Subject: Wrist and forearm rehabilitation robot for a clinic's therapy desks

Hello,

We are fitting out the therapy rooms of a rehabilitation clinic and need a desk-mounted robot that exercises the wrist and forearm after stroke or injury. We expect to take ten a year. It is a mid-priced clinical product: cost matters, but less than a smooth, safe movement.

It must drive three movements at up to 40 degrees a second: forearm rotation 85 degrees each way with 4 N m at the hand, deviation 20 degrees radial and 30 ulnar with 2 N m, and flexion 70 and extension 60 degrees with 2 N m. The patient holds a grip, which carries 0.5 kg of hand and must survive a 50 N push in any direction. We need the hand's forces and moments measured. Arm supports must take 100 N, down or sideways.

Wrists are up to 60 mm wide and elbows up to 85 mm. Many patients can't steer their hand, so the arm must be laid in, not threaded through anything. Some wrists lie off the forearm's line; the therapist must be able to follow them by 25 mm to one side, without tools. Rotation and flexion also need shorter hard limits, set by hand in steps of 15 degrees or finer.

The desks have four 9 mm holes on a 100 mm square, the first pair 41 mm from the therapist's edge. The patient sits across the desk; the space beyond and below the therapist's edge is free. The forearm should lie no more than 300 mm above the desk, and one person must be able to lift the robot on: 10 kg at most.

Rooms are dry and heated. We supply a separate cabinet with servo drives and 24 V; nothing on the robot may exceed that, and its plugs must not be interchangeable. If power fails, the machine's weight must not twist the forearm, and the therapist must be able to free the patient by hand. Finger gaps should follow ISO 13854.

Regards,
Projects, clinical integration

## Design

**Three axes that must meet in a wrist**

The patient's joints fix the layout. Rotation runs along the forearm, deviation across it and flexion upright, and all three should cross in the wrist. I carry them in series: a ring turns about the forearm, an arm on the ring carries the deviation axis, and a cradle below the wrist carries the flexion axis and an upright grip, 75 mm from the wrist.

A 50 N push at the grip is one load case. The wrist lies 155 mm ahead of the ring, so at neutral the push acts 230 mm ahead of it. The other case is 100 N on an arm support.

**A ring that the arm can be laid into**

A closed ring on one large bearing would be stiff, but the hand would have to be threaded through it. I use open rings of 240 degrees, 180 mm inside and 220 outside, with 153 mm clear between the tips. An 85 mm elbow passes easily.

One 20 mm ring would have to resist 50 N x 240 mm = 12 N m across its own thickness, or 600 N at each edge. Two rings with centres 60 mm apart bring that down to 250 N at the front and 200 N at the rear. The pedestal's neck stands between them and carries rollers on both faces, two outside and two inside each ring. At 85 degrees a ring's tip is 35 degrees from the bottom, so the rollers must stand closer than that; I put them at 16 and 13 degrees.

The price is wedging under side load. 100 N at the wrist strap puts 100 x 155.5 / 60 = 259 N on the front ring, and sideways that makes 259 / (sin 16 + sin 13) = about 520 N on a roller. Two 12 x 24 x 6 bearings in each take 260 N apiece, of about 1.4 kN. Acetal tyres run quietly on aluminium; their creep is to be worked out. The inner rollers sit on eccentric studs, which take out the play.

A cable round the ring would drive it without backlash, but would need re-tensioning and would run where hands are. I choose a steel sector with inward teeth, module 2, from a wheel of 90, and a pinion of 18. The 13.5 N m peak is 150 N at the teeth. A guard encloses pinion, mesh and end stop.

**What turns with the hand, and what doesn't**

If the wrist were strapped to a fixed trough, all 85 degrees of rotation would have to happen between strap and grip, and the forearm would be held still. So the wrist splint stands on a bracket on the front ring and turns with the hand. The splint under the cuff is fixed, and starts 26 mm behind it.

The rear of the ring stack turns near the elbow. A fixed elbow rest and a 50 mm strap hold the arm inside the bore until 25 mm past the last moving screw head. The rest reaches 58 mm from the axis; the teeth begin at 88 mm.

**One arm, and bearings that can bear it**

A yoke with an arm on each side would remove the overhang, but add mass to the ring and close the free side. I keep one side arm. At full flexion, with the cradle slid across, the grip is 254 mm from the deviation bearing: 12.7 N m of tilt. On the gearhead's own 6 mm shaft that would be 12,700 / 21.2 = 600 MPa. A stub shaft in a crossed roller bearing rated for 34 N m takes the tilt instead, and the gearhead gives torque alone. Flexion has the same arrangement, with at most 5.5 N m of tilt against 16.

The deviation motor's end sweeps 302 mm from the forearm axis, which I set 270 mm above the desk. It would strike the desk top, so the whole wrist end hangs beyond the therapist's edge.

The cradle's crossbar is slotted and clamped under the drop link by a hand knob. With 2 N m on a greased M6 thread and a needle thrust bearing, the clamp draws about 3.8 kN. Gripping both faces holds 2 x 0.2 x 3.8 kN x 12 mm = 18 N m, against 12 from the grip at its furthest. At the crossbar's weakest section, by the stop arc's screw, bending is 50 N x 139 mm / 200 mm³ = 35 MPa, or about 100 at the hole's edge; 6061-T6 yields at 240.

**Torque, axis by axis**

- Forearm: 4 N m for the hand, about 3.6 for the ring's unbalance (an estimate, to be tested) and 0.5 for the hand's weight make 8.1. The drive gives 55 mN m x 51 x 0.7 x 5 x 0.95 = 9.3.
- Deviation: 2 N m, plus at most 1.5 for cradle and hand. The drive gives 55 mN m x 103 x 0.7 = 4.0.
- Flexion: 2 N m, plus 0.6 with the forearm turned. The drive gives 36 mN m x 157 x 0.7 = 4.0.

At 40 degrees a second the motors turn at about 1,700, 690 and 1,050 rpm, of some 10,000 that their power and torque give. Only the forearm has a brake: 0.1 N m x 51 x 5 = 25 N m, with a release lever.

**Making ten a year**

Ten a year pays for no moulds or dies. Structural pieces are milled from 6061-T6 plate or turned from bar. The sector is a laser-cut C45 blank with milled teeth. The troughs are 2.66 mm 5052 sheet, rolled and powder-coated, with closed-cell foam inside. Gearmotors, bearings, dowels, sockets and the six-axis force sensor are bought. The sensor sits in a pocket in the crank, so the fist touches only its measuring side. It sees 50 N x 70 mm = 3.5 N m and reads to 6.

The sensor lead has a 250 mm loop between crank and drop link; the wrist drives' leads hang free beyond the desk. All leads end at four sockets whose keys stand 60, 90, 120 and 150 degrees apart.

Pedestal and rollers go together first, then the rear rings from behind and the front ring from the front. The forearm drive is built on its stand and lowered into mesh. The cradle is built on the bench and goes on last, before the supports. The deviation gearmotor comes away with its plate once the drop link is off.

**Check against the brief**

The finger covers, longer rings, higher side arm and strap switch called for below are still missing from the model that follows, and all four hold up its release.

- Ranges: met for a right hand; a left one flexes only 60 degrees, so the clinic is to be asked if crossbar and stop must allow 70. Fixed stops lie 1 degree past the forearm's range and 2 past the others.
- Speed and torque: met by calculation for the wrist. The forearm's spare 1.2 N m must also cover roller drag and longer rings; if it can't, the gear ratio must rise. Smoothness: not shown; tooth play is 0.1 degree at the ring, gearhead play is to be measured.
- 0.5 kg at the grip: met, included above.
- 50 N at the grip: met by calculation at bearings, clamp and crossbar; the complete arm is to be load-tested. In flexion the controller gives way at 3 N m, or 40 N; beyond that the crank moves to its stop, whose hardened pin bears 72 N x 13 mm / 6.3 mm³ = 150 MPa.
- 100 N on the supports: to be tested. On one wall of the wrist splint they give an estimated 74 MPa between its screw holes, against about 115 endurable. The holes' notch effect has yet to be added, and may call for thicker sheet.
- Arm sizes: met, at least 70 mm at the wrist and 94 at the elbow, inside the pads.
- Laying in: met, through 153 mm.
- Wrist offset: met, 31 mm to one side, but only 4.5 to the other.
- Hand forces and moments: met, six axes.
- Shorter limits: met, pins at 10 degree steps, against 15.
- Dry, heated rooms: met with bare aluminium and stainless screws. Desk holes: met, 100 mm square and 41 mm from the edge. Forearm height: met, 270 mm.
- Mass: met by estimate, about 8 kg of 10; to be weighed with covers and longer rings.
- 24 V and distinct plugs: met.
- Power failure: met for the forearm, 25 N m against 3.6. The wrist axes have no brake and can sag; if their gearheads don't hold them, they need brakes. Straps and cuff peel open by hand; turning the axes back through their gearheads, with the ring's 3.6 N m held by hand, is to be tested.
- ISO 13854: missed in places. The tip spacers keep 25 mm from the neck, but at 85 degrees a front spacer comes within 18 mm of the rollers, and the side arm's root on the front ring within 16. There the arm also hangs within 8 mm of the pedestal's edge. At 30 degrees ulnar the crank's hub comes within 11 mm of the wrist splint's pad, and in flexion and extension the crank shears across the crossbar's front edge. Rollers, stop pins, ring holes and the teeth outside the guard are open, so hands must be kept away. Covers must shut fingers out of all these, and the rings must reach further round and carry the side arm higher, so that spacers and root stop 25 mm short of the covered rollers, and the arm 25 mm short of the pedestal; all this has to be worked out, and costs mass and some of the 153 mm opening.
- Ten a year: met, with no dedicated tooling beyond jigs and forms. Cost: not costed; that must be done before release.

Two limits remain. The arm must be stretched out, because the rings leave no room for an upright upper arm; the clinic has yet to say whether its patients can. And nothing senses whether the elbow strap is closed, so the therapist must close it before the drives go on. A switch in the strap must keep the forearm drive, which turns the rings, off whenever it is open; its lead needs free poles in a socket.

design.py (build123d, millimetres) builds the pieces and their assembly, and ends with product, the parts list, where each made piece names the folder of its shop programs. Its other words: bodies: what moves as one, the first standing still; joins: how the copies of a body hold; joints: a tree, each at 0 in the pose drawn; after: joints that move first; holds_by: the pair that keeps a setting, or hand, or load; stops: copies that meet at the end of a range; couples: gears, screws, belts and cables; cables: drawn only; order: each copy with the way it comes from, and how far; show: about six seconds of the product at work; stands: false if it is held, hung or bolted down; mounted: what a wall, door or bench holds; edge: stands at a table's edge; in_place: wound, tied or threaded where it sits; carries: the load of its use; yearly: how many are made in a year; spec: the ratings, loads, sizes and flows of such a product; drives: what moves each axis; tools: tool points with their payload; unit: two parts of one bought reducer or screw. Part 1 of 3:

FILE: design.py
"""Wrist and forearm rehabilitation robot: three driven axes on a desk pedestal."""

import math

from build123d import *


def polar(radius, degrees):
    return radius * math.cos(math.radians(degrees)), radius * math.sin(math.radians(degrees))


# ---------------------------------------------------------------- axes
AXIS_Z = 270  # forearm axis over the desk
WRIST_Y = -155  # deviation axis ahead of the front ring's face
WRIST_X = -20
GRIP_R = 75  # flexion axis to grip
FLEXED = 52
ROTATION, RADIAL, ULNAR, FLEXION, EXTENSION = 85, 20, 30, 70, 60
OVERRUN, RING_OVERRUN = 2, 1  # from each end of a wrist axis's range, and of the forearm's, to its fixed stop
RING_STOP_END = ROTATION + RING_OVERRUN
FINGER = 25  # ISO 13854: a gap that closes to this can't crush a finger
SPEED = 40  # degrees a second, capped by the controller

# ---------------------------------------------------------------- standard parts
PITCH = {2.5: 0.45, 3: 0.5, 4: 0.7, 5: 0.8, 6: 1, 8: 1.25, 16: 1.5}
CORE = {2.5: 2.05, 3: 2.5, 4: 3.3, 5: 4.2, 6: 5, 8: 6.8, 16: 14.5}
CLEAR = {2.5: 2.9, 3: 3.4, 4: 4.5, 5: 5.5, 6: 6.6, 8: 9}
COUNTERBORE = {3: 6, 5: 10, 6: 11}
CAP_HEAD = {3: (5.5, 2.5), 4: (7, 3), 5: (8.5, 4), 6: (10, 5)}  # ISO 4762: head, key
BUTTON_HEAD = {3: (5.7, 1.65, 2), 4: (7.6, 2.2, 2.5), 8: (14, 4.4, 5)}  # ISO 7380: head, height, key
SUNK_HEAD = 2.24  # ISO 10642: head over thread
DOWEL_D, DOWEL_L, DOWEL_DEEP = 4, 12, 7  # ISO 2338, m6 in H7, shut in half in each piece
TIGHT_HOLE = 3.97  # for pins that stand free
LEAD_IN, REAM_STOCK, REAM_PAST = 0.5, 0.2, 0.5
B608, B6901 = (8, 22, 7, 12.5), (12, 24, 6, 15.8)  # bore, outside, width, inner ring
DEVIATION_BEARING, FLEXION_BEARING = (20, 36, 8, 26), (20, 31, 5, 23.5)  # crossed rollers, 34 and 16 N m of tilt
THRUST_BEARING = (6, 19, 4)  # AXK 0619 between two AS washers
NIP = 0.15  # air under the flange that clamps a crossed roller bearing, which may be 0.075 under its width
JOURNAL_GRIP = 0.006  # k5; the seats are H7

# ---------------------------------------------------------------- rings
RING_R, RING_W, RING_T = 100, 20, 20
RING_IN, RING_OUT = RING_R - RING_W / 2, RING_R + RING_W / 2
TIP_ANGLE, HOLE_PITCH, RING_HOLE = 30, 10, 8
TIPS = [polar(RING_R, a) for a in (180 - TIP_ANGLE, TIP_ANGLE)]
RING_HOLES = [polar(RING_R, a) for a in range(180 - TIP_ANGLE + HOLE_PITCH, 360 + TIP_ANGLE, HOLE_PITCH)]
FRONT_SPACER_D, FRONT_SPACER_L, REAR_SPACER_D, REAR_SPACER_L = 16, 40, 20, 30
SPIGOT_D, SPIGOT_L, SPIGOT_PLAY, SPACER_THREAD = 10, 3, 0.03, 15
TIP_SINK = 6.5
REAR_RING_Y = RING_T + FRONT_SPACER_L
SECTOR_Y, SECTOR_T = REAR_RING_Y + RING_T + REAR_SPACER_L, 9.53  # 3/8 inch plate
MODULE, SECTOR_TEETH, PINION_TEETH, PRESSURE_ANGLE, BACKLASH = 2, 90, 18, 20, 0.08
TOOTH_W, TOOTH_TIP_R, TOOTH_FLANK_R, SECTOR_GAPS = 6, 88.3, 92.2, 55
SECTOR_STEP_R, SECTOR_HOLE = 93.5, 6
RING_STOP_R, RING_STOP_SLOT, RING_STOP_DEEP = 106.5, 4.6, 3.5  # a groove in the sector's back, too narrow for a finger
RING_STOP_L, RING_STOP_DOG, RING_STOP_GAP = 20, (4, 3), 0.5  # ISO 4028 M6, screwed in until it touches and half a turn back

# ---------------------------------------------------------------- side arm and post
ARM_X, ARM_T, ARM_TOP, ARM_H = -174, 15, 89, 28  # inner face, thickness, top, height
ARM_CORNER, ARM_ROOT = 12, 10
ARM_SCREWS, ARM_DOWELS = [(6.5, 7), (13.5, 21)], [(15, 6), (5, 22)]  # from the ring's face and the arm's underside
ARM_SINK, ARM_THREAD = 5.5, 13
POST_W, POST_TOP = 48, ARM_TOP - ARM_H
POST_SCREWS, POST_SINK, POST_THREAD = (12, 36), 8, 17
POST_DOWELS = (24, 44)
MOUNT_FRONT, MOUNT_TOP, MOUNT_BOTTOM, MOUNT_CORNER = 28, 24, 26, 3
MOUNT_ROOT = 3.5  # a cutter's radius
MOUNT_FLOOR, MOUNT_RELIEF, MOUNT_SQUARE, MOUNT_SQUARE_R, MOUNT_PLAY, MOUNT_THREAD = 4, 33, 44, 6, 0.2, 5
MOUNT_NOTCH = 12  # in the plate's rim, for the countersink
MOUNT_SCREWS = [(sx * 17, sy * 17) for sy in (-1, 1) for sx in (-1, 1)]
POST_LIP_D, POST_LIP_T = 31, 1.5
STOP_R, STOP_ANGLE, STOP_SLOT, STOP_DEEP, STOP_PIN_L, STOP_PIN_IN = 23.5, -48, 4.2, 5, 16, 9

# ---------------------------------------------------------------- cradle
LINK_GAP, LINK_T, LINK_W, LINK_DROP = 3, 15, 40, 76
LINK_X = ARM_X + LINK_GAP + LINK_T / 2
GUIDE_Y, GUIDE_PIN_L, GUIDE_PIN_IN, LINK_THREAD = 13.5, 28, 10, 18
LINK_CLIP_Z = -57  # the screw of the clip that holds the sensor's lead behind the link
GUIDE_X = 4  # two pins in each outer slot keep the crossbar square
BAR_LEFT, BAR_T = -181, 12  # the crossbar is measured from the flexion axis
BAR_RIGHT = 80
SLOT_FROM, SLOT_TO, GUIDE_SLOT = -172, -128, 4.05
MARK_X, MARK_DEEP = LINK_X + LINK_T / 2, 0.3  # the centre mark is read against the link's inner face
RELIEF_OUT, RELIEF_IN, RELIEF_MOUTH, RELIEF_BACK, RELIEF_R, RELIEF_DEEP = 90, 52, 40, 9, 14, 6.5
BAR_FLOOR, BAR_RELIEF, BAR_LIP_D, BAR_LIP_T, CUP_STEP = 3.5, 25, 28.5, 1, 0.5
LOCK_Z, LOCK_L = 4.5, 4
CUP_FLANGE, CUP_FLANGE_T, CUP_CORNER, CUP_RECESS, CUP_THREAD = (52, 32), 4, 5, 23, 7
CUP_SCREWS = [(sx * 21, sy * 10) for sy in (-1, 1) for sx in (-1, 1)]
EARTH_X, EARTH_THREAD = -176, 6
ARC_R, ARC_W, ARC_T, ARC_HOLE, ARC_FIRST, ARC_PAST = 70, 10, 12, 5, 20, 12
ARC_HOLES = [polar(ARC_R, -a) for a in range(ARC_FIRST, 181 - ARC_FIRST, HOLE_PITCH)]
ARC_SCREWS = [polar(ARC_R, a) for a in (180 - ARC_PAST, ARC_PAST)]
KNOB_D, KNOB_RIM, KNOB_HUB_D, KNOB_H = 48, 10, 24, 16
KNOB_GAP, KNOB_STUD_L, THRUST_PLAY = 1, 50, 0.2
DISC_D, DISC_T, DISC_HOLE = 36, 6, 4.03
SPINDLE_D, SPINDLE_FLAT, SPINDLE_PLAY, D_BORE_PLAY = 16, 7, 0.02, 0.03
# stub shafts, measured from the gearhead's face
DEVIATION_STUB_FROM, FLEXION_STUB_FROM, STUB_END, STUB_LOCK_Z, STUB_LOCK_L = 4.5, 4, 29, 16.2, 5
STUB_SHOULDER, STUB_FLAT_L, STUB_THREAD, STUB_DRILLED, STUB_MOUTH = 23, 7, 10, 12, 10.6
HUB_WEB, HUB_HOLE = 3.5, 12  # under the end screw's head, half a millimetre clear of the stub

# ---------------------------------------------------------------- crank and grip
CRANK_GAP, CRANK_W, CRANK_T, HUB_T, HUB_STEP, HUB_SCREW_Z, HUB_RECESS = 1, 32, 24, 20, 6, 13, 18.5
CRANK_PIN_L, CRANK_PIN_IN = 20, 7
CRANK_PIN = polar((LINK_W + DOWEL_D) / 2 / math.cos(math.radians((FLEXION + EXTENSION) / 2 + OVERRUN)), (EXTENSION - FLEXION) / 2)
PLUG_FLANGE_T = 7
PLUG_SINK = 5
SENSOR_D, SENSOR_H, SENSOR_CIRCLE, SENSOR_THREAD, SENSOR_PILOT, SENSOR_PILOT_L = 25, 21.6, 16, 6, 6, 1.5
SENSOR_HOLES = [polar(SENSOR_CIRCLE / 2, a) for a in (0, 120, 240)]
SENSOR_LEAD = (7, 4, 14)  # its boss: across, proud, height
SENSOR_FLOOR, SENSOR_POCKET = 5, 26
SENSOR_DOWEL, SENSOR_DOWEL_D, SENSOR_DOWEL_L, SENSOR_DOWEL_HOLE = polar(SENSOR_CIRCLE / 2, 60), 3, 8, 2.97
CHANNEL_FROM, CHANNEL_W, CHANNEL_FLOOR, CRANK_TIE_X, CRANK_TIE_HOLE = 20, 13, 11, 52, 4.5  # for the sensor's lead
SLEEVE_D, WRAP_GAP, TIE_W, TIE_T = 9, 1.2, 4, 1.2
ADAPTER_T, ADAPTER_SINK, ADAPTER_THREAD = 12, 5, 7
GRIP_D, GRIP_L, GRIP_THREAD = 18, 102, 15

# ---------------------------------------------------------------- pedestal
ROLLER_D, ROLLER_ANGLE, ROLLER_RECESS = 36, 16, 2
INNER_ROLLER_D, INNER_ROLLER_ANGLE = 32, 13  # close together, so that the neck can be narrow
ROLLER_FLANGE_D, ROLLER_FLANGE_T, ROLLER_PLAY = 42, 3, 0.15
ROLLER_RIB_D, ROLLER_RIB_W, ROLLER_GRIP, STUD_PLAY = 21, 4, 0.08, 0.01
STUD_SHOULDER, STUD_BORE, STUD_PROUD, STUD_FLATS, STUD_FLATS_L, ECCENTRIC = 15, 8.1, 0.1, 13, 5, 0.5
OUTER_ROLLERS = [polar(RING_OUT + ROLLER_D / 2, -90 + s * ROLLER_ANGLE) for s in (-1, 1)]
INNER_ROLLERS = [polar(RING_IN - INNER_ROLLER_D / 2, -90 + s * INNER_ROLLER_ANGLE) for s in (-1, 1)]
ROLLER_HOLES = OUTER_ROLLERS + [(x + math.copysign(ECCENTRIC, x), z) for x, z in INNER_ROLLERS]
PEDESTAL_Y, PEDESTAL_W, PLATE_T, PLATE_CORNER = 25, 130, 12, 8
NECK_W, NECK_TOP, WAIST_Z, SHOULDER = 54, -47, -83, -110
PEDESTAL_POCKET, PEDESTAL_POCKET_Z, PEDESTAL_POCKET_DEEP = (104, 96), -197, 8
BLOCK_Y, BLOCK_W, BLOCK_T, BLOCK_BOTTOM, BLOCK_NOTCH = PEDESTAL_Y + PLATE_T, 90, 18, -135, (44, 18)
BLOCK_SCREWS, BLOCK_DOWELS = [(-16, -104), (16, -104)], [(-10, -88), (10, -88)]
BASE_L, BASE_T, DESK_SQUARE, DESK_BOLT_Y, DESK_EDGE_Y = 143, 15, 100, 115, 24
BASE_WINDOW, BASE_WINDOW_Y = (70, 54), 89
FOOT_SCREWS, FOOT_SINK, FOOT_THREAD = (-54, 0, 54), 5.5, 15
FOOT_DOWELS = (-27, 27)
DESK_BOLTS = [(sx * DESK_SQUARE / 2, DESK_BOLT_Y + sy * DESK_SQUARE / 2) for sy in (-1, 1) for sx in (-1, 1)]
RING_PIN_PARK, ARC_PIN_PARK, PARK_PLAY, PARK_DEEP = [(54, 92), (54, 112)], [(54, 128), (54, 142)], 0.2, 12
PIN_PLAY, RING_PIN_HEAD, ARC_PIN_HEAD = 0.05, (12, 6), (7, 11)  # head across and high
RING_PIN_NOSE, RING_PIN_BUTTON = 8, (5, 3)
KEEPER_D, KEEPER_CORD, KEEPER_GROOVE, KEEPER_Z = 3.5, 1, 1.4, -9  # O-ring on the arc's pins, squeezed by a quarter
CABLE_CLIP_X, CABLE_CLIP_D, CABLE_CLIP_W, CABLE_CLIP_T, CABLE_CLIP_REACH, CABLE_CLIP_THREAD = -58.5, 10, 12, 1.5, 12, 8
STAND_Y, STAND_W, STAND_SCREWS, STAND_DOWELS, STAND_SINK, STAND_THREAD = 126, 64, (-22, 22), (-9, 9), 7, 14
STAND_HOLE, STAND_RECESS = 19, 5
SOCKET_Z, SOCKET_D, SOCKET_NOSE, PLUG_L = (38, 62, 86, 110), 16, (14, 8), 32
SOCKET_BORE, SOCKET_KEY, SOCKET_PLAY = (11, 6), 1.6, 0.2
CODINGS = {"A": 60, "B": 90, "C": 120, "D": 150}  # degrees between a socket's two keys, so that a plug fits its own socket only
SADDLE_FROM, SADDLE_W, SADDLE_T, SADDLE_END, SADDLE_SINK, SADDLE_THREAD = 10, 36, 10, 34, 5.5, 13
SADDLE_SCREWS = [(s * 10, BLOCK_Y + BLOCK_T / 2) for s in (-1, 1)] + [(s * 24, STAND_Y + PLATE_T / 2) for s in (-1, 1)]
GUARD_Y, GUARD_W, GUARD_T, GUARD_WALL, GUARD_BOTTOM, GUARD_CORNER = STAND_Y - 1, 56, 21, 2, -115, 3
GUARD_PLAY, GUARD_TOOTH_PLAY = 1, 0.5  # round pinion and sector, and over the sector's teeth
GUARD_SCREWS = [(s * 23, GUARD_Y - GUARD_T / 2) for s in (-1, 1)]

# ---------------------------------------------------------------- forearm drive
PINION_Z = -MODULE * (SECTOR_TEETH - PINION_TEETH) / 2
PINION_Y, PINION_W, PINION_NECK, PINION_END_Y, PINION_FLAT, PINION_FLAT_L, PINION_BLEND = SECTOR_Y - 2, 10, 12, 166, 3.4, 9, 1
RUN_OUT_D, RUN_OUT_W = 7.6, 1.5  # for the grinding wheel
CLIP_GROOVE, CLIP_T, CLIP_GROOVE_W, CLIP_D = 6, 0.7, 0.75, 12  # DIN 6799 6
HOUSING_Y, HOUSING_D, HOUSING_L, HOUSING_ROOM, HOUSING_LIP, ACCESS_D = STAND_Y + PLATE_T, 50, 53, 24, 2, 6
HOUSING_SCREWS = [polar(20.5, a) for a in (25, 155, 205, 335)]
BEARING_Y, BEARING_GAP, BEARING_FLOAT = HOUSING_Y - STAND_RECESS, 6, 0.1
BEARING_END_Y = BEARING_Y + 2 * B608[2] + BEARING_GAP
FLANGE_T, REGISTER_D, REGISTER_L, REGISTER_DEEP = 6, 34, 1, 1.5
COUPLING_Y, COUPLING_D, COUPLING_L, COUPLING_SCREWS = 156, 20, 30, (5, 25)
# gearmotors: gearhead, motor and encoder (across, long); pilot; shaft (across, long, flat); screws (thread, circle, depth)
LARGE = dict(gearhead=(32, 45), motor=(30, 47), encoder=(30, 20), tail=26, pilot=(16, 2), shaft=(6, 20, 2.4), screws=(3, 26, 6), ratio=103)
SMALL = dict(gearhead=(22, 26), motor=(22, 42), encoder=(22, 8), tail=14, pilot=(10, 1.5), shaft=(6, 20, 2.4), screws=(2.5, 17, 5), ratio=157)
FOREARM = dict(LARGE, ratio=51, brake=(30, 22), lever=(55, 8, 3))
COVER_SEAM, COVER_SEAM_Z, COVER_NOTCH = 0.4, 3, (2, 4)  # on the encoders

# ---------------------------------------------------------------- forearm rest
REST_ROWS = [(13, 20), (13, 64)]  # two screws on each land under the cuff, within the splint's flat floor
REST_HOLES = [(s * x, y) for x, y in REST_ROWS for s in (-1, 1)]
LAND_L, LAND_PLAY = 14, 1
SPLINT_T, PAD_T, CUFF_T, STRAP_T, TAPE_T = 2.66, 4, 2, 1.5, 1.5
SADDLE_TOP = NECK_TOP + SADDLE_T
PAD_FROM = WRIST_Y + 50  # in line with the forearm axis and this far back, so that the crank's hub and the sensor's lead pass it in every pose
PAD_OVER = 4  # the pad stands past every edge of the splint
REST_Y = (PAD_FROM + PAD_OVER, 84)  # the wrist splint's front and the splint's rear; the two share one taper, and its pairs of sizes hold there
SPLINT_HALF, SPLINT_R, SPLINT_CORNER = (42, 57), 31, 8
WRIST_TO, SPLINT_FROM = -50, -24  # the fixed splint begins inside the cuff, a finger's room behind the wrist splint, which turns
# Both ends of each trough: y, height of the rim, radius of its corner. The rims stay under the top of the arm, so that cuff and straps bear on the arm
WRIST_ENDS = [(REST_Y[0], 11, SPLINT_CORNER), (WRIST_TO, 11, 3)]
SPLINT_ENDS = [(SPLINT_FROM, 15, SPLINT_CORNER), (REST_Y[1], 37, SPLINT_CORNER)]
# Cuff and strap lie tight on the splint's walls and slope up over the arm: height where the slopes meet, their pitch, radius at the walls and at the crown
CUFF_ROOF = dict(apex=(31, 77), pitch=28, eave=12, crown=50)
STRAP_ROOF = dict(apex=(30, 76), pitch=18, eave=8, crown=60)
CUFF_Y, CUFF_LAP = (-42, 80), (-32, 28)  # the right half ends at the first x, the flap at the second
CUFF_TAPE_Y, CUFF_TAPE_W, CUFF_TAPE_END, CUFF_TAPE_IN = (-6, 47), 40, -15, 2  # two pairs of tapes round the girth; the hook tapes run down the right side to this height
SEAM_IN, SEAM_W, SEAM_DEEP, SEAM_FROM = 1, 1.2, 0.3, -2
CUFF_SEAMS = [y + s * (CUFF_TAPE_W / 2 - SEAM_IN) for y in CUFF_TAPE_Y for s in (-1, 1)]
STRAP_Y, STRAP_W, STRAP_END, TAPE_END = REST_Y[0] + 3, 25, -24, 8
TAB_Y, TAB_Z, TAB_W, TAB_FOOT, TAB_OUT, TAB_R = 5, 5, 12, 16, 13, 2
# Wrist splint and elbow rest each stand on one boss, with four screws and two dowels
BOSS_W, BOSS_L, BOSS_THREAD = 26, 20, 9
BOSS_DOWELS = [(0, s * 5) for s in (-1, 1)]
BOSS_SCREWS = [(s * 8, y) for _, y in BOSS_DOWELS for s in (-1, 1)]
REST_DOWEL_D, REST_DOWEL_L, REST_DOWEL_IN, REST_DOWEL_HOLE, REST_DOWEL_CLEAR = 3, 8, 6, 2.97, 3.3
BRACKET_Y, BRACKET_H, BRACKET_KNEE, BRACKET_LEAN = -62, 16, -53, ULNAR  # middle of its boss; its strut leans as the flexion drive does at its nearest
BRACKET_SCREWS, BRACKET_DOWELS = [(s * 7, -RING_R) for s in (-1, 1)], [(0, s * 4 - RING_R) for s in (-1, 1)]
BRACKET_SINK, BRACKET_THREAD, BRACKET_DOWEL_HOLE = 5.5, 13, 4.03
FRONT_RING_HOLES = [(x, z) for x, z in RING_HOLES if abs(x) > BOSS_W / 2]  # the bracket's foot takes the lowest hole's place
ELBOW_Y, ELBOW_L, ELBOW_HALF, ELBOW_RIM = 126, 64, 54, 20  # its middle; its strap ends a finger's room behind the rear tip screws
ELBOW_ENDS = [(s * ELBOW_L / 2, ELBOW_RIM, SPLINT_CORNER) for s in (-1, 1)]
ELBOW_ROOF = dict(apex=(60, 60), pitch=28, eave=12, crown=50)
ELBOW_STRAP_W, ELBOW_STRAP_END, ELBOW_TAPE_END = 50, -34, 17


def face_holes(drive):
    return [polar(drive["screws"][1] / 2, a) for a in (45, 135, 225, 315)]


def at(point, z_dir=(0, 0, 1), x_dir=None):
    return Location(Plane(origin=point, x_dir=x_dir, z_dir=z_dir))


def on_top(points, z):
    return [Pos(x, y, z) for x, y in points]


def bore(places, d, depth):
    """Round holes from each place down its own -z."""
    with Locations(*places):
        Cylinder(d / 2, depth, align=(Align.CENTER, Align.CENTER, Align.MAX), mode=Mode.SUBTRACT)


def sink(places, d, width):
    """A 90 degree cone that opens a hole of d to this width."""
    with Locations(*places):
        Cone(d / 2, width / 2, (width - d) / 2, align=(Align.CENTER, Align.CENTER, Align.MAX), mode=Mode.SUBTRACT)


def seat(places, d, depth, lead=LEAD_IN):
    bore(places, d, depth)
    sink(places, d, d + 2 * lead)


def core_depth(thread, depth):
    return depth + 3 * PITCH[thread]


def tapped(places, thread, depth):
    bore(places, thread, depth)
    bore(places, CORE[thread], core_depth(thread, depth))


def counterbored(places, thread, head, depth):
    bore(places, CLEAR[thread], depth)
    bore(places, COUNTERBORE[thread], head)


def countersunk(places, thread, depth):
    bore(places, CLEAR[thread], depth)
    sink(places, CLEAR[thread], SUNK_HEAD * thread)


def reamed(places, d, depth):
    """Blind: the drill goes a little deeper than the reamer."""
    seat(places, d, depth, 0.3)
    bore(places, d - REAM_STOCK, depth + REAM_PAST)


def dowelled(places):
    reamed(places, DOWEL_D, DOWEL_DEEP)


def turned(profile):
    """The half section (radius, z) of a round piece."""
    with BuildSketch(Plane.XZ) as section:
        with BuildLine():
            Polyline(*profile, close=True)
        make_face()
    return section.sketch


def near(shapes, points):
    return [shapes.sort_by_distance((*p, 0))[0] for p in points]


def arc_band(radius, width, start, sweep):
    with BuildSketch() as band:
        SlotArc(Edge.make_circle(radius, start_angle=start, end_angle=start + sweep), width)
    return band.sketch


def rounded_polygon(corners):
    """An outline from (x, y, radius) corners."""
    with BuildSketch() as outline:
        with BuildLine():
            Polyline(*[c[:2] for c in corners], close=True)
        make_face()
        for x, y, radius in corners:
            if radius:
                fillet(near(outline.vertices(), [(x, y)]), radius)
    return outline.sketch


def mirrored(half):
    return half + [(-x, y, r) for x, y, r in reversed(half)]


def rounded_rectangle(x, y, width, height, radius):
    return rounded_polygon([(x + sx * width / 2, y + sy * height / 2, radius) for sx, sy in ((1, -1), (1, 1), (-1, 1), (-1, -1))])


# ================================================================ pedestal
def waisted(outline, d, turn=RING_STOP_END):
    """The outline, cut back a finger's room from where a piece of d on the rings' tips stands at each end of this turn."""
    x, z = polar(RING_R, TIP_ANGLE - turn)
    with BuildSketch() as waist:
        add(outline)
        with Locations((-x, z), (x, z)):
            Circle(d / 2 + FINGER, mode=Mode.SUBTRACT)
        fillet([v for v in waist.vertices() if abs(math.hypot(abs(v.X) - x, v.Y - z) - d / 2 - FINGER) < 0.01], PLATE_CORNER)
    return waist.sketch


def base_outline():
    return rounded_polygon(mirrored([(PEDESTAL_W / 2, BLOCK_Y, 0), (PEDESTAL_W / 2, BLOCK_Y + BASE_L, PLATE_CORNER)]))


def base_window():
    return rounded_rectangle(0, BASE_WINDOW_Y, *BASE_WINDOW, PLATE_CORNER)


def base_edge(xs):
    return [at((x, BLOCK_Y, BASE_T / 2), (0, -1, 0)) for x in xs]


def under_stand(xs):
    return [(x, STAND_Y + PLATE_T / 2) for x in xs]


def make_base():
    with BuildPart() as base:
        extrude(base_outline(), BASE_T)
        extrude(base_window(), BASE_T, mode=Mode.SUBTRACT)
        bore(on_top(DESK_BOLTS, BASE_T), CLEAR[8], BASE_T)
        bore(on_top(RING_PIN_PARK, BASE_T), RING_HOLE + PARK_PLAY, PARK_DEEP)  # the stop pins stand here when the whole range is used
        seat(on_top(ARC_PIN_PARK, BASE_T), ARC_HOLE, BASE_T, 0.3)
        counterbored([at((x, y, 0), (0, 0, -1)) for x, y in under_stand(STAND_SCREWS)], 6, STAND_SINK, BASE_T)
        dowelled(on_top(under_stand(STAND_DOWELS), BASE_T))
        tapped(base_edge(FOOT_SCREWS), 5, FOOT_THREAD)
        dowelled(base_edge(FOOT_DOWELS))
    return base.part


def pedestal_outline():
    corners = [(PEDESTAL_W / 2, -AXIS_Z, 0), (PEDESTAL_W / 2, SHOULDER, 0), (NECK_W / 2, WAIST_Z, 0), (NECK_W / 2, NECK_TOP, PLATE_CORNER)]
    return waisted(rounded_polygon(mirrored(corners)), FRONT_SPACER_D)


def pedestal_pocket():
    return rounded_rectangle(0, PEDESTAL_POCKET_Z, *PEDESTAL_POCKET, PLATE_CORNER)


def pedestal_foot(xs):
    return [(x, BASE_T / 2 - AXIS_Z) for x in xs]


CABLE_CLIPS = [(CABLE_CLIP_X, z + CABLE_CLIP_REACH - AXIS_Z) for z in SOCKET_Z[:3]]


def make_pedestal():
    with BuildPart() as plate:
        extrude(pedestal_outline(), PLATE_T)
        extrude(pedestal_pocket(), PEDESTAL_POCKET_DEEP, mode=Mode.SUBTRACT)
        bore(on_top(ROLLER_HOLES, PLATE_T), 8, PLATE_T)
        counterbored(on_top(pedestal_foot(FOOT_SCREWS) + BLOCK_SCREWS, PLATE_T), 5, FOOT_SINK, PLATE_T)
        dowelled([at((x, y, 0), (0, 0, -1)) for x, y in pedestal_foot(FOOT_DOWELS) + BLOCK_DOWELS])
        tapped([at((x, y, 0), (0, 0, -1)) for x, y in CABLE_CLIPS], 4, CABLE_CLIP_THREAD)
    return plate.part


def block_outline():
    notch, rise = BLOCK_NOTCH[0] / 2, BLOCK_BOTTOM + BLOCK_NOTCH[1]
    corners = [(notch, rise, PLATE_CORNER), (notch, BLOCK_BOTTOM, PLATE_CORNER), (BLOCK_W / 2, BLOCK_BOTTOM, PLATE_CORNER), (BLOCK_W / 2, SHOULDER, 0), (NECK_W / 2, WAIST_Z, 0), (NECK_W / 2, NECK_TOP, PLATE_CORNER)]
    return waisted(rounded_polygon(mirrored(corners)), FRONT_SPACER_D)


def neck_top(screws, thickness):
    return [at((x, NECK_TOP, thickness / 2), (0, 1, 0)) for x, _ in screws]


def make_guide_block():
    with BuildPart() as block:
        extrude(block_outline(), BLOCK_T)
        bore(on_top(ROLLER_HOLES, BLOCK_T), 8, BLOCK_T)
        bore(on_top(BLOCK_SCREWS, BLOCK_T), 5, BLOCK_T)
        dowelled(on_top(BLOCK_DOWELS, BLOCK_T))
        tapped(neck_top(SADDLE_SCREWS[:2], BLOCK_T), 5, SADDLE_THREAD)
    return block.part


def stand_outline():
    return waisted(rounded_polygon(mirrored([(STAND_W / 2, BASE_T - AXIS_Z, 0), (STAND_W / 2, NECK_TOP, 0)])), CAP_HEAD[6][0])


def stand_foot(xs):
    return [at((x, BASE_T - AXIS_Z, PLATE_T / 2), (0, -1, 0)) for x in xs]


STAND_SOCKETS = [(0, z - AXIS_Z) for z in SOCKET_Z]
STAND_HOUSING_SCREWS = [(x, PINION_Z + z) for x, z in HOUSING_SCREWS]


def make_motor_stand():
    """Its recess is the end cap of the pinion's bearings; the front bearing centres the housing on it."""
    with BuildPart() as stand:
        extrude(stand_outline(), PLATE_T)
        bore([Pos(0, PINION_Z, PLATE_T)], STAND_HOLE, PLATE_T)
        seat([at((0, PINION_Z, 0), (0, 0, -1))], B608[1], STAND_RECESS)
        bore(on_top(STAND_HOUSING_SCREWS, PLATE_T), 4, PLATE_T)
        bore([Pos(0, -RING_STOP_R, PLATE_T)], 6, PLATE_T)
        bore(on_top(STAND_SOCKETS, PLATE_T), SOCKET_D, PLATE_T)  # M16 x 1.5 for the feed-through sockets
        tapped(stand_foot(STAND_SCREWS), 6, STAND_THREAD)
        dowelled(stand_foot(STAND_DOWELS))
        tapped(neck_top(SADDLE_SCREWS[2:], PLATE_T), 5, SADDLE_THREAD)
    return stand.part


def saddle_outline():
    step = HOUSING_Y - SADDLE_END
    return rounded_polygon(mirrored([(SADDLE_W / 2, SADDLE_FROM, 3), (SADDLE_W / 2, step, PLATE_CORNER), (STAND_W / 2, step, 3), (STAND_W / 2, HOUSING_Y, 3)]))


def saddle_land(y, play=0):
    return rounded_rectangle(0, y, SADDLE_W + 2 * play, LAND_L + 2 * play, play)


def on_boss(points, y, z):
    return [Pos(x, y + ahead, z) for x, ahead in points]


def make_saddle():
    """Carries the pinion's guard, the splint and the elbow rest, and ties pedestal and stand together; lands and boss reach through cuff and tape, so that both troughs are clamped on metal."""
    top = SADDLE_T + CUFF_T
    with BuildPart() as saddle:
        extrude(saddle_outline(), SADDLE_T)
        for _, y in REST_ROWS:
            extrude(saddle_land(y), top, dir=(0, 0, 1))
        extrude(rounded_rectangle(0, ELBOW_Y, BOSS_W, BOSS_L, 0), top, dir=(0, 0, 1))
        counterbored(on_top(SADDLE_SCREWS + GUARD_SCREWS, SADDLE_T), 5, SADDLE_SINK, SADDLE_T)
        bore(on_top(REST_HOLES, top) + on_boss(BOSS_SCREWS, ELBOW_Y, top), 3, top)
        reamed(on_boss(BOSS_DOWELS, ELBOW_Y, top), REST_DOWEL_HOLE, REST_DOWEL_IN)
    return saddle.part


def guard_outline():
    corners = [(GUARD_W / 2, GUARD_BOTTOM, GUARD_CORNER), (GUARD_W / 2, NECK_TOP, 0)]
    return waisted(rounded_polygon(mirrored(corners)), REAR_SPACER_D, ROTATION)


def guard_channel():
    """The sector's way through the guard."""
    inside, outside = TOOTH_TIP_R - GUARD_TOOTH_PLAY, RING_OUT + GUARD_PLAY
    return arc_band((inside + outside) / 2, outside - inside, 270 - TIP_ANGLE, 2 * TIP_ANGLE)


GUARD_ROOM, GUARD_CHANNEL_DEEP = MODULE * (PINION_TEETH + 2) + 2 * GUARD_PLAY, GUARD_Y - SECTOR_Y + GUARD_PLAY


def make_pinion_guard():
    """Shuts in the pinion, the mesh and the forearm's stop, with the stand as its back; the sector runs through it, and its sides wipe the teeth."""
    with BuildPart() as guard:
        extrude(guard_outline(), GUARD_T, dir=(0, 0, 1))
        extrude(guard_channel(), GUARD_CHANNEL_DEEP, dir=(0, 0, 1), mode=Mode.SUBTRACT)
        bore([at((0, PINION_Z, 0), (0, 0, -1))], GUARD_ROOM, GUARD_T - GUARD_WALL)
        tapped(neck_top(GUARD_SCREWS, GUARD_T), 5, SADDLE_THREAD)
    return guard.part


ROLLER_RIB = ROLLER_RECESS + B6901[2], ROLLER_RECESS + B6901[2] + ROLLER_RIB_W
ROLLER_SEAT = ROLLER_RIB[1] + B6901[2]


def roller_profile(flanged):
    """A bearing goes in from each end, and the rib between them holds the tyre both ways."""
    r, seat_r, c = (ROLLER_D if flanged else INNER_ROLLER_D) / 2, (B6901[1] - ROLLER_GRIP) / 2, LEAD_IN
    tread, end = RING_T + ROLLER_PLAY, RING_T + ROLLER_FLANGE_T
    outside = [(r, tread), (ROLLER_FLANGE_D / 2 - c, tread), (ROLLER_FLANGE_D / 2, tread + c), (ROLLER_FLANGE_D / 2, end)] if flanged else [(r, RING_T)]
    back, (near_side, far_side) = outside[-1][1], ROLLER_RIB
    inside = [(seat_r + c, back), (seat_r, back - c), (seat_r, far_side), (ROLLER_RIB_D / 2, far_side), (ROLLER_RIB_D / 2, near_side), (seat_r, near_side), (seat_r, c)]
    return [(seat_r + c, 0), (r - 2 * c, 0), (r, 2 * c), *outside, *inside]


def make_flanged_roller():
    with BuildPart() as roller:
        revolve(turned(roller_profile(True)), Axis.Z)
    return roller.part


def make_plain_roller():
    with BuildPart() as roller:
        revolve(turned(roller_profile(False)), Axis.Z)
    return roller.part


STUD_FROM, STUD_R = ROLLER_RECESS - STUD_PROUD, (B6901[0] - STUD_PLAY) / 2
STUD_PROFILE = [(0, STUD_FROM), (STUD_R - 0.3, STUD_FROM), (STUD_R, STUD_FROM + 0.3), (STUD_R, ROLLER_SEAT), (STUD_SHOULDER / 2, ROLLER_SEAT), (STUD_SHOULDER / 2, PEDESTAL_Y), (0, PEDESTAL_Y)]


def make_roller_stud():
    with BuildPart() as stud:
        revolve(turned(STUD_PROFILE), Axis.Z)
        bore([Pos(0, 0, PEDESTAL_Y)], STUD_BORE, PEDESTAL_Y)
    return stud.part


def make_eccentric_stud():
    """Turned on its screw by the flats, it takes the play out of the ring."""
    with BuildPart() as stud:
        revolve(turned(STUD_PROFILE), Axis.Z)
        bore([Pos(ECCENTRIC, 0, PEDESTAL_Y)], STUD_BORE, PEDESTAL_Y)
        with Locations(*[(0, s * (STUD_FLATS + STUD_SHOULDER) / 2, PEDESTAL_Y - STUD_FLATS_L / 2) for s in (-1, 1)]):
            Box(STUD_SHOULDER, STUD_SHOULDER, STUD_FLATS_L, mode=Mode.SUBTRACT)
    return stud.part


def pin_profile(hole, length, head):
    r, (head_d, head_h), c = (hole - PIN_PLAY) / 2, head, LEAD_IN
    return [(0, -length), (r - c, -length), (r, c - length), (r, 0), (head_d / 2, 0), (head_d / 2, head_h), (0, head_h)]


RING_PIN_L = REAR_RING_Y + RING_T
RING_PIN, ARC_PIN = pin_profile(RING_HOLE, RING_PIN_L + RING_PIN_NOSE, RING_PIN_HEAD), pin_profile(ARC_HOLE, ARC_T, ARC_PIN_HEAD)


def make_ring_stop_pin():
    """Goes through both rings and meets the pedestal's neck, to shorten a patient's range; the balls in its nose lock it there."""
    with BuildPart() as pin:
        revolve(turned(RING_PIN), Axis.Z)
        Cylinder(RING_PIN_BUTTON[0] / 2, RING_PIN_HEAD[1] + RING_PIN_BUTTON[1], align=(Align.CENTER, Align.CENTER, Align.MIN))
    return pin.part


def make_arc_stop_pin():
    """Stands in the stop arc and meets the flange under the crank; an O-ring keeps it there when the arc is on its side."""
    groove = ring_of(KEEPER_D, ARC_HOLE, KEEPER_GROOVE)
    with BuildPart() as pin:
        revolve(turned(ARC_PIN), Axis.Z)
        with Locations((0, 0, KEEPER_Z - KEEPER_GROOVE / 2)):
            add(groove, mode=Mode.SUBTRACT)
    return pin.part


# ================================================================ forearm drive
def flank(teeth, radius, thicker):
    """The point at this radius on the involute flank of a tooth that lies along +x."""
    pitch_r, alpha = MODULE * teeth / 2, math.radians(PRESSURE_ANGLE)
    beta = math.acos(min(pitch_r * math.cos(alpha) / radius, 1))
    half = (math.pi * MODULE / 2 + thicker) / (2 * pitch_r) + math.tan(alpha) - alpha - math.tan(beta) + beta
    return polar(radius, math.degrees(half))


def flipped(points):
    return [(x, -y) for x, y in points]


PINION_TIP_R, PINION_ROOT_R = MODULE * (PINION_TEETH / 2 + 1), MODULE * (PINION_TEETH / 2 - 1.25)
# from the pinion's front face along its shaft
PINION_SHOULDER, PINION_GROOVE, PINION_L = BEARING_Y - PINION_Y, BEARING_END_Y - PINION_Y, PINION_END_Y - PINION_Y


def pinion_outline():
    base_r = MODULE * PINION_TEETH / 2 * math.cos(math.radians(PRESSURE_ANGLE))
    curve = [flank(PINION_TEETH, base_r + (PINION_TIP_R - base_r) * (k / 5) ** 1.5, -BACKLASH) for k in range(6)]
    foot, root = flank(PINION_TEETH, PINION_ROOT_R + 0.8, -BACKLASH), polar(PINION_ROOT_R, 175 / PINION_TEETH)
    with BuildSketch(mode=Mode.PRIVATE) as tooth:
        with BuildLine():
            for side in (curve + [foot, root], flipped(curve + [foot, root])):
                Spline(*side[:6])
                Line(side[0], side[6])
                TangentArc(side[6], side[7], tangent=Vector(side[6]) - Vector(side[0]))
                Line(side[7], (PINION_NECK / 2, 0))
            ThreePointArc(curve[-1], (PINION_TIP_R, 0), flipped(curve)[-1])
        make_face()
    with BuildSketch() as wheel:
        Circle(PINION_ROOT_R)
        with PolarLocations(0, PINION_TEETH, start_angle=90):
            add(tooth.sketch)
    return wheel.sketch


PINION_JOURNAL = B608[0] + JOURNAL_GRIP


def make_pinion_shaft():
    r, run_out = PINION_JOURNAL / 2, PINION_SHOULDER + RUN_OUT_W
    with BuildPart() as pinion:
        extrude(pinion_outline(), PINION_W)
        shaft = [(0, PINION_W), (PINION_NECK / 2, PINION_W), (PINION_NECK / 2, PINION_SHOULDER), (RUN_OUT_D / 2, PINION_SHOULDER), (RUN_OUT_D / 2, run_out), (r, run_out)]
        shaft += [(r, PINION_GROOVE), (CLIP_GROOVE / 2, PINION_GROOVE), (CLIP_GROOVE / 2, PINION_GROOVE + CLIP_GROOVE_W), (r, PINION_GROOVE + CLIP_GROOVE_W), (r, PINION_L - LEAD_IN), (r - LEAD_IN, PINION_L), (0, PINION_L)]
        revolve(turned(shaft), Axis.Z)
        fillet(pinion.edges().filter_by(GeomType.CIRCLE).sort_by_distance((0, 0, PINION_W))[0], PINION_BLEND)
        with Locations((PINION_FLAT, 0, PINION_L)):
            Box(r, 2 * r, PINION_FLAT_L, align=(Align.MIN, Align.CENTER, Align.MAX), mode=Mode.SUBTRACT)
    return pinion.part


HOUSING_SEAT = BEARING_END_Y - HOUSING_Y
HOUSING_ACCESS = [at((HOUSING_D / 2, 0, COUPLING_Y - HOUSING_Y + z), (1, 0, 0)) for z in COUPLING_SCREWS]


def make_pinion_housing():
    with BuildPart() as housing:
        Cylinder(HOUSING_D / 2, HOUSING_L, align=(Align.CENTER, Align.CENTER, Align.MIN))
        bore([Pos(0, 0, HOUSING_L)], STAND_HOLE, HOUSING_L)
        seat([at((0, 0, 0), (0, 0, -1))], B608[1], HOUSING_SEAT)
        bore([Pos(0, 0, HOUSING_L)], HOUSING_ROOM, HOUSING_L - HOUSING_SEAT - HOUSING_LIP)
        bore([Pos(0, 0, HOUSING_L)], REGISTER_D, REGISTER_DEEP)
        bore(on_top(HOUSING_SCREWS, HOUSING_L), CLEAR[4], HOUSING_L)
        bore(HOUSING_ACCESS, ACCESS_D, HOUSING_D / 2 - STAND_HOLE / 2)
    return housing.part


def ring_of(inside, outside, length):
    with BuildPart() as ring:
        with BuildSketch():
            Circle(outside / 2)
            Circle(inside / 2, mode=Mode.SUBTRACT)
        extrude(amount=length)
    return ring.part


BEARING_SPACER = (STAND_HOLE, B608[1] - 0.1, BEARING_GAP - BEARING_FLOAT)


def make_bearing_spacer():
    return ring_of(*BEARING_SPACER)


FLANGE_H = FLANGE_T + REGISTER_L


def make_motor_flange():
    with BuildPart() as flange:
        Cylinder(HOUSING_D / 2, FLANGE_T, align=(Align.CENTER, Align.CENTER, Align.MIN))
        Cylinder((REGISTER_D - SPIGOT_PLAY) / 2, FLANGE_H, align=(Align.CENTER, Align.CENTER, Align.MIN))
        bore([Pos(0, 0, FLANGE_H)], LARGE["pilot"][0], FLANGE_H)  # pilot and four M3 of the 32 mm gearhead
        countersunk(on_top(face_holes(LARGE), FLANGE_H), 3, FLANGE_H)
        bore(on_top(HOUSING_SCREWS, FLANGE_T), CLEAR[4], FLANGE_T)
    return flange.part


# ================================================================ rings, side arm and post
def ring_outline():
    return arc_band(RING_R, RING_W, 180 - TIP_ANGLE, 180 + 2 * TIP_ANGLE)


def front_ring_outline():
    tip_x, tip_z = TIPS[0]
    edge = tip_x + RING_W / 2
    root = (-math.sqrt(RING_OUT**2 - POST_TOP**2), POST_TOP)
    with BuildSketch() as outline:
        with BuildLine():
            Polyline(root, (ARM_X, POST_TOP), (ARM_X, ARM_TOP), (edge, ARM_TOP), (edge, tip_z))
            RadiusArc((edge, tip_z), polar(RING_IN, 180 - TIP_ANGLE), RING_W / 2)
            ThreePointArc(polar(RING_IN, 180 - TIP_ANGLE), (0, -RING_IN), polar(RING_IN, TIP_ANGLE))
            ThreePointArc(polar(RING_IN, TIP_ANGLE), Vector(TIPS[1]) + polar(RING_W / 2, TIP_ANGLE + 90), polar(RING_OUT, TIP_ANGLE))
            ThreePointArc(polar(RING_OUT, TIP_ANGLE), (0, -RING_OUT), root)
        make_face()
        fillet(near(outline.vertices(), [root]), ARM_ROOT)
        fillet(near(outline.vertices(), [(edge, ARM_TOP)]), ARM_CORNER)
    return outline.sketch


def ring_end(holes):
    return [at((ARM_X, POST_TOP + up, RING_T - back), (-1, 0, 0)) for back, up in holes]

def make_front_ring():
    with BuildPart() as ring:
        extrude(front_ring_outline(), RING_T, dir=(0, 0, 1))
        seat(on_top(FRONT_RING_HOLES, RING_T), RING_HOLE, RING_T)
        counterbored(on_top(TIPS, RING_T), 6, TIP_SINK, RING_T)
        seat([at((x, y, 0), (0, 0, -1)) for x, y in TIPS], SPIGOT_D, SPIGOT_L + 1, 0.3)
        tapped(ring_end(ARM_SCREWS), 5, ARM_THREAD)
        dowelled(ring_end(ARM_DOWELS))
        counterbored([at((x, y, 0), (0, 0, -1)) for x, y in BRACKET_SCREWS], 5, BRACKET_SINK, RING_T)
        reamed(on_top(BRACKET_DOWELS, RING_T), BRACKET_DOWEL_HOLE, DOWEL_DEEP)
    return ring.part


def make_rear_ring():
    with BuildPart() as ring:
        extrude(ring_outline(), RING_T, dir=(0, 0, 1))
        seat(on_top(RING_HOLES, RING_T), RING_HOLE, RING_T)
        seat(on_top(TIPS, RING_T), SPIGOT_D, RING_T, 0.3)
    return ring.part


GAP_ANGLES = [270 + 360 / SECTOR_TEETH * (k - SECTOR_GAPS // 2) for k in range(SECTOR_GAPS)]


def tooth_gap():
    """The gap between two inner teeth, along +x, with a round root."""
    side = [flank(SECTOR_TEETH, r, BACKLASH) for r in (TOOTH_TIP_R - 1, MODULE * SECTOR_TEETH / 2, TOOTH_FLANK_R)]
    with BuildSketch() as gap:
        with BuildLine():
            first = ThreePointArc(*side)
            ThreePointArc(*flipped(side))
            TangentArc(side[2], flipped(side)[2], tangent=first % 1)
            Line(side[0], flipped(side)[0])
        make_face()
    return gap.sketch


def sector_blank():
    """The ring's band, with a rim for the teeth that runs out over one pitch at each end."""
    first, last, pitch = GAP_ANGLES[0], GAP_ANGLES[-1], 360 / SECTOR_TEETH
    ends = polar(RING_R, first - pitch), polar(RING_R, last + pitch)
    with BuildSketch() as blank:
        with BuildLine():
            ThreePointArc(polar(TOOTH_TIP_R, first), (0, -TOOTH_TIP_R), polar(TOOTH_TIP_R, last))
            Polyline(polar(TOOTH_TIP_R, last), polar(RING_IN, last + pitch), ends[1])
            ThreePointArc(ends[1], (0, -RING_R), ends[0])
            Polyline(ends[0], polar(RING_IN, first - pitch), polar(TOOTH_TIP_R, first))
        make_face()
        add(ring_outline())
    return blank.sketch


def ring_stop_groove(start=-RING_STOP_END, end=RING_STOP_END):
    return arc_band(RING_STOP_R, RING_STOP_SLOT, 270 + start, end - start)


def make_toothed_sector():
    """Inner teeth, module 2, cut from a wheel of 90. The ends of the groove in its back meet the stop screw inside the guard."""
    with BuildPart() as sector:
        with BuildSketch():
            add(sector_blank())
            gap = tooth_gap()
            with Locations(*[Rot(0, 0, a) for a in GAP_ANGLES]):
                add(gap, mode=Mode.SUBTRACT)
        extrude(amount=SECTOR_T, dir=(0, 0, 1))
        bore([Pos(0, 0, SECTOR_T - TOOTH_W)], 2 * SECTOR_STEP_R, SECTOR_T)
        extrude(ring_stop_groove(), RING_STOP_DEEP, dir=(0, 0, 1), mode=Mode.SUBTRACT)
        bore(on_top(RING_HOLES, SECTOR_T), SECTOR_HOLE, SECTOR_T)
        bore(on_top(TIPS, SECTOR_T), CLEAR[6], SECTOR_T)
        seat(on_top(TIPS, SECTOR_T), SPIGOT_D, SPIGOT_L + 1, 0.3)
    return sector.part


def spacer_profile(d, length):
    r, c = (SPIGOT_D - SPIGOT_PLAY) / 2, 0.3
    half = [(0, -SPIGOT_L), (r - c, -SPIGOT_L), (r, c - SPIGOT_L), (r, 0), (d / 2 - c, 0), (d / 2, c)]
    return half + [(x, length - z) for x, z in reversed(half)]


FRONT_SPACER, REAR_SPACER = spacer_profile(FRONT_SPACER_D, FRONT_SPACER_L), spacer_profile(REAR_SPACER_D, REAR_SPACER_L)


def make_front_spacer():
    with BuildPart() as spacer:
        revolve(turned(FRONT_SPACER), Axis.Z)
        tapped([Pos(0, 0, FRONT_SPACER_L + SPIGOT_L), at((0, 0, -SPIGOT_L), (0, 0, -1))], 6, SPACER_THREAD + SPIGOT_L)
    return spacer.part


def make_rear_spacer():
    with BuildPart() as spacer:
        revolve(turned(REAR_SPACER), Axis.Z)
        bore([Pos(0, 0, REAR_SPACER_L + SPIGOT_L)], CLEAR[6], REAR_SPACER_L + 2 * SPIGOT_L)
    return spacer.part


def arm_outline():
    return rounded_rectangle(ARM_T / 2, (WRIST_Y + RING_T) / 2, ARM_T, RING_T - WRIST_Y, 0)


def over_post(ys):
    return [(ARM_T / 2, WRIST_Y + y) for y in ys]


def make_side_arm():
    with BuildPart() as arm:
        extrude(arm_outline(), ARM_H, dir=(0, 0, 1))
        counterbored(on_top(over_post(POST_SCREWS), ARM_H), 6, POST_SINK, ARM_H)
        dowelled([at((x, y, 0), (0, 0, -1)) for x, y in over_post(POST_DOWELS)])
        counterbored([at((0, y, z), (-1, 0, 0)) for y, z in ARM_SCREWS], 5, ARM_SINK, ARM_T)
        dowelled([at((ARM_T, y, z), (1, 0, 0)) for y, z in ARM_DOWELS])
    return arm.part


def post_outline():
    front = [(0, POST_TOP, 0), (0, MOUNT_TOP, MOUNT_ROOT), (-MOUNT_FRONT, MOUNT_TOP, MOUNT_CORNER), (-MOUNT_FRONT, -MOUNT_BOTTOM, MOUNT_CORNER)]
    return rounded_polygon(front + [(POST_W, -MOUNT_BOTTOM, MOUNT_CORNER), (POST_W, POST_TOP, 0)])


def stop_slot():
    return arc_band(STOP_R, STOP_SLOT, STOP_ANGLE - RADIAL - OVERRUN, RADIAL + ULNAR + 2 * OVERRUN)


def post_head(ys):
    return [at((y, POST_TOP, ARM_T / 2), (0, 1, 0)) for y in ys]


def mount_square(play=0):
    return rounded_rectangle(0, 0, MOUNT_SQUARE + play, MOUNT_SQUARE + play, MOUNT_SQUARE_R + play / 2)


# from the gearhead's face to the bearing
DEVIATION_SEAT, FLEXION_SEAT = ARM_T - POST_LIP_T - DEVIATION_BEARING[2], BAR_T - BAR_LIP_T - FLEXION_BEARING[2]
MOUNT_RECESS = MOUNT_FLOOR + NIP


def make_post():
    """Its foot is the mount of the deviation drive."""
    with BuildPart() as post:
        extrude(post_outline(), ARM_T, dir=(0, 0, 1))
        extrude(mount_square(MOUNT_PLAY), MOUNT_RECESS, dir=(0, 0, 1), mode=Mode.SUBTRACT)
        bore([Pos(0, 0, ARM_T)], POST_LIP_D, ARM_T)
        seat([at((0, 0, MOUNT_RECESS), (0, 0, -1))], DEVIATION_BEARING[1], ARM_T - POST_LIP_T - MOUNT_RECESS)
        tapped(plate_holes(MOUNT_RECESS), 3, MOUNT_THREAD)
        extrude(Plane.XY.offset(ARM_T) * stop_slot(), STOP_DEEP, dir=(0, 0, -1), mode=Mode.SUBTRACT)
        tapped(post_head(POST_SCREWS), 6, POST_THREAD)
        dowelled(post_head(POST_DOWELS))
    return post.part


def plate_holes(z):
    return [at((x, y, z), (0, 0, -1)) for x, y in MOUNT_SCREWS]


PLATE_SPIGOT = DEVIATION_BEARING[1] - SPIGOT_PLAY


def make_motor_plate():
    with BuildPart() as plate:
        extrude(mount_square(), MOUNT_FLOOR, dir=(0, 0, 1))
        Cylinder(PLATE_SPIGOT / 2, DEVIATION_SEAT, align=(Align.CENTER, Align.CENTER, Align.MIN))
        top = [Pos(0, 0, DEVIATION_SEAT)]
        bore(top, MOUNT_RELIEF, DEVIATION_SEAT - MOUNT_FLOOR)
        bore(on_top(face_holes(LARGE), DEVIATION_SEAT), MOUNT_NOTCH, DEVIATION_SEAT - MOUNT_FLOOR)
        bore(top, LARGE["pilot"][0], DEVIATION_SEAT)  # pilot and four M3 on a 26 circle of the 32 mm gearhead
        countersunk(on_top(face_holes(LARGE), MOUNT_FLOOR), 3, MOUNT_FLOOR)
        countersunk(plate_holes(0), 3, MOUNT_FLOOR)
    return plate.part


# ================================================================ wrist
def d_section(drive):
    """A close sliding fit on the gearhead's shaft and its flat."""
    d, _, flat = drive["shaft"]
    with BuildSketch() as section:
        Circle((d + D_BORE_PLAY) / 2)
        with Locations((flat + D_BORE_PLAY / 2, 0)):
            Rectangle(d, d, align=(Align.MIN, Align.CENTER), mode=Mode.SUBTRACT)
    return section.sketch


def stub_profile(start, bearing, under):
    r, spindle, c = (bearing[0] + JOURNAL_GRIP) / 2, (SPINDLE_D - SPINDLE_PLAY) / 2, 0.3
    over = under + bearing[2] - 0.1
    return [(0, start), (STUB_SHOULDER / 2, start), (STUB_SHOULDER / 2, under), (r, under), (r, over - c), (r - c, over), (spindle, over), (spindle, STUB_END - LEAD_IN), (spindle - LEAD_IN, STUB_END), (0, STUB_END)]


def stub_lock(radius):
    return at((radius, 0, STUB_LOCK_Z), (1, 0, 0))


def stub_shaft(start, bearing, under, drive, flat_side):
    """Runs in a crossed roller bearing, so that the gearhead's shaft carries torque alone; a set screw on that shaft's flat takes the play out of the D bore."""
    end = [Pos(0, 0, STUB_END)]
    with BuildPart() as shaft:
        revolve(turned(stub_profile(start, bearing, under)), Axis.Z)
        extrude(d_section(drive), STUB_END, dir=(0, 0, 1), mode=Mode.SUBTRACT)
        bore(end, CORE[8], STUB_DRILLED)
        bore(end, 8, STUB_THREAD)
        sink(end, 8, STUB_MOUTH)
        bore([stub_lock(SPINDLE_D / 2)], 5, SPINDLE_D / 2)
        with Locations((0, flat_side * (SPINDLE_FLAT + SPINDLE_D / 2), STUB_END - STUB_FLAT_L / 2)):
            Box(SPINDLE_D, SPINDLE_D, STUB_FLAT_L, mode=Mode.SUBTRACT)
    return shaft.part


def make_deviation_stub():
    return stub_shaft(DEVIATION_STUB_FROM, DEVIATION_BEARING, DEVIATION_SEAT, LARGE, 1)


def make_flexion_stub():
    return stub_shaft(FLEXION_STUB_FROM, FLEXION_BEARING, FLEXION_SEAT, SMALL, -1)


# An M8 end screw draws each hub, its washer and the bearing's inner ring against the stub's shoulder. At 8 kN the washer's face alone holds
# 0.15 x 8 kN x 10 mm = 12 N m, twice a drive's peak, and stays shut under 45 N m of tilt; the set screw on the stub's flat clocks the hub.
def hub_seat(thickness):
    seat([at((0, 0, 0), (0, 0, -1))], SPINDLE_D, thickness - HUB_WEB)
    bore([Pos(0, 0, thickness)], HUB_HOLE, HUB_WEB)
    sink([Pos(0, 0, thickness)], HUB_HOLE, SUNK_HEAD * 8)


LINK_WASHER, CRANK_WASHER = (SPINDLE_D + 0.1, STUB_SHOULDER, POST_LIP_T + LINK_GAP), (SPINDLE_D + 0.1, STUB_SHOULDER, BAR_LIP_T + CRANK_GAP)


def make_link_washer():
    return ring_of(*LINK_WASHER)


def make_crank_washer():
    return ring_of(*CRANK_WASHER)


def link_outline():
    r = LINK_W / 2
    with BuildSketch() as outline:
        with BuildLine():
            Polyline((-r, 0), (-r, -LINK_DROP), (r, -LINK_DROP), (r, 0))
            ThreePointArc((r, 0), (0, r), (-r, 0))
        make_face()
    return outline.sketch


LINK_FOOT = at((0, -LINK_DROP, LINK_T / 2), (0, -1, 0))
GUIDE_PINS = [Pos(sy * GUIDE_Y, 0, sx * GUIDE_X) * LINK_FOOT for sx in (-1, 1) for sy in (-1, 1)]
LINK_LOCK, STOP_PIN = at((0, LINK_W / 2, LINK_T / 2), (0, 1, 0)), polar(STOP_R, STOP_ANGLE)
LINK_CLIP = at((LINK_W / 2, LINK_CLIP_Z, LINK_T / 2), (1, 0, 0), (0, 0, -1))


def make_drop_link():
    with BuildPart() as link:
        extrude(link_outline(), LINK_T, dir=(0, 0, 1))
        hub_seat(LINK_T)
        reamed([at((*STOP_PIN, 0), (0, 0, -1))], TIGHT_HOLE, STOP_PIN_IN)
        bore([LINK_LOCK], 4, LINK_W / 2)
        tapped([LINK_FOOT], 6, LINK_THREAD)
        reamed(GUIDE_PINS, TIGHT_HOLE, GUIDE_PIN_IN)
        tapped([LINK_CLIP], 4, CABLE_CLIP_THREAD)
    return link.part


def bar_outline():
    return rounded_rectangle((BAR_LEFT + BAR_RIGHT) / 2, 0, BAR_RIGHT - BAR_LEFT, LINK_W, 0)


def bar_slot(y, width):
    with BuildSketch() as slot:
        SlotCenterPoint(((SLOT_FROM + SLOT_TO) / 2, y), (SLOT_TO, y), width)
    return slot.sketch


BAR_SLOTS = [(-GUIDE_Y, GUIDE_SLOT), (0, CLEAR[6]), (GUIDE_Y, GUIDE_SLOT)]


def bar_relief(side):
    """Room for the flange under the crank, open to the front; the crank's stop pin meets the bar's front face before the flange reaches a wall."""
    front = -LINK_W / 2
    corners = [(RELIEF_OUT, front - RELIEF_R, 0), (RELIEF_OUT, RELIEF_BACK, RELIEF_R), (RELIEF_IN + 3, RELIEF_BACK, RELIEF_R), (RELIEF_IN - 2, -6, 8), (RELIEF_MOUTH, front, 0), (RELIEF_MOUTH - 10, front - RELIEF_R, 0)]
    return rounded_polygon([(side * x, y, r) for x, y, r in corners])


def cup_lock(radius):
    return at((0, -radius, LOCK_Z), (0, -1, 0))


def cup_holes(z):
    return [at((x, y, z), (0, 0, -1)) for x, y in CUP_SCREWS]


BAR_EARTH = at((EARTH_X, LINK_W / 2, BAR_T / 2), (0, 1, 0))
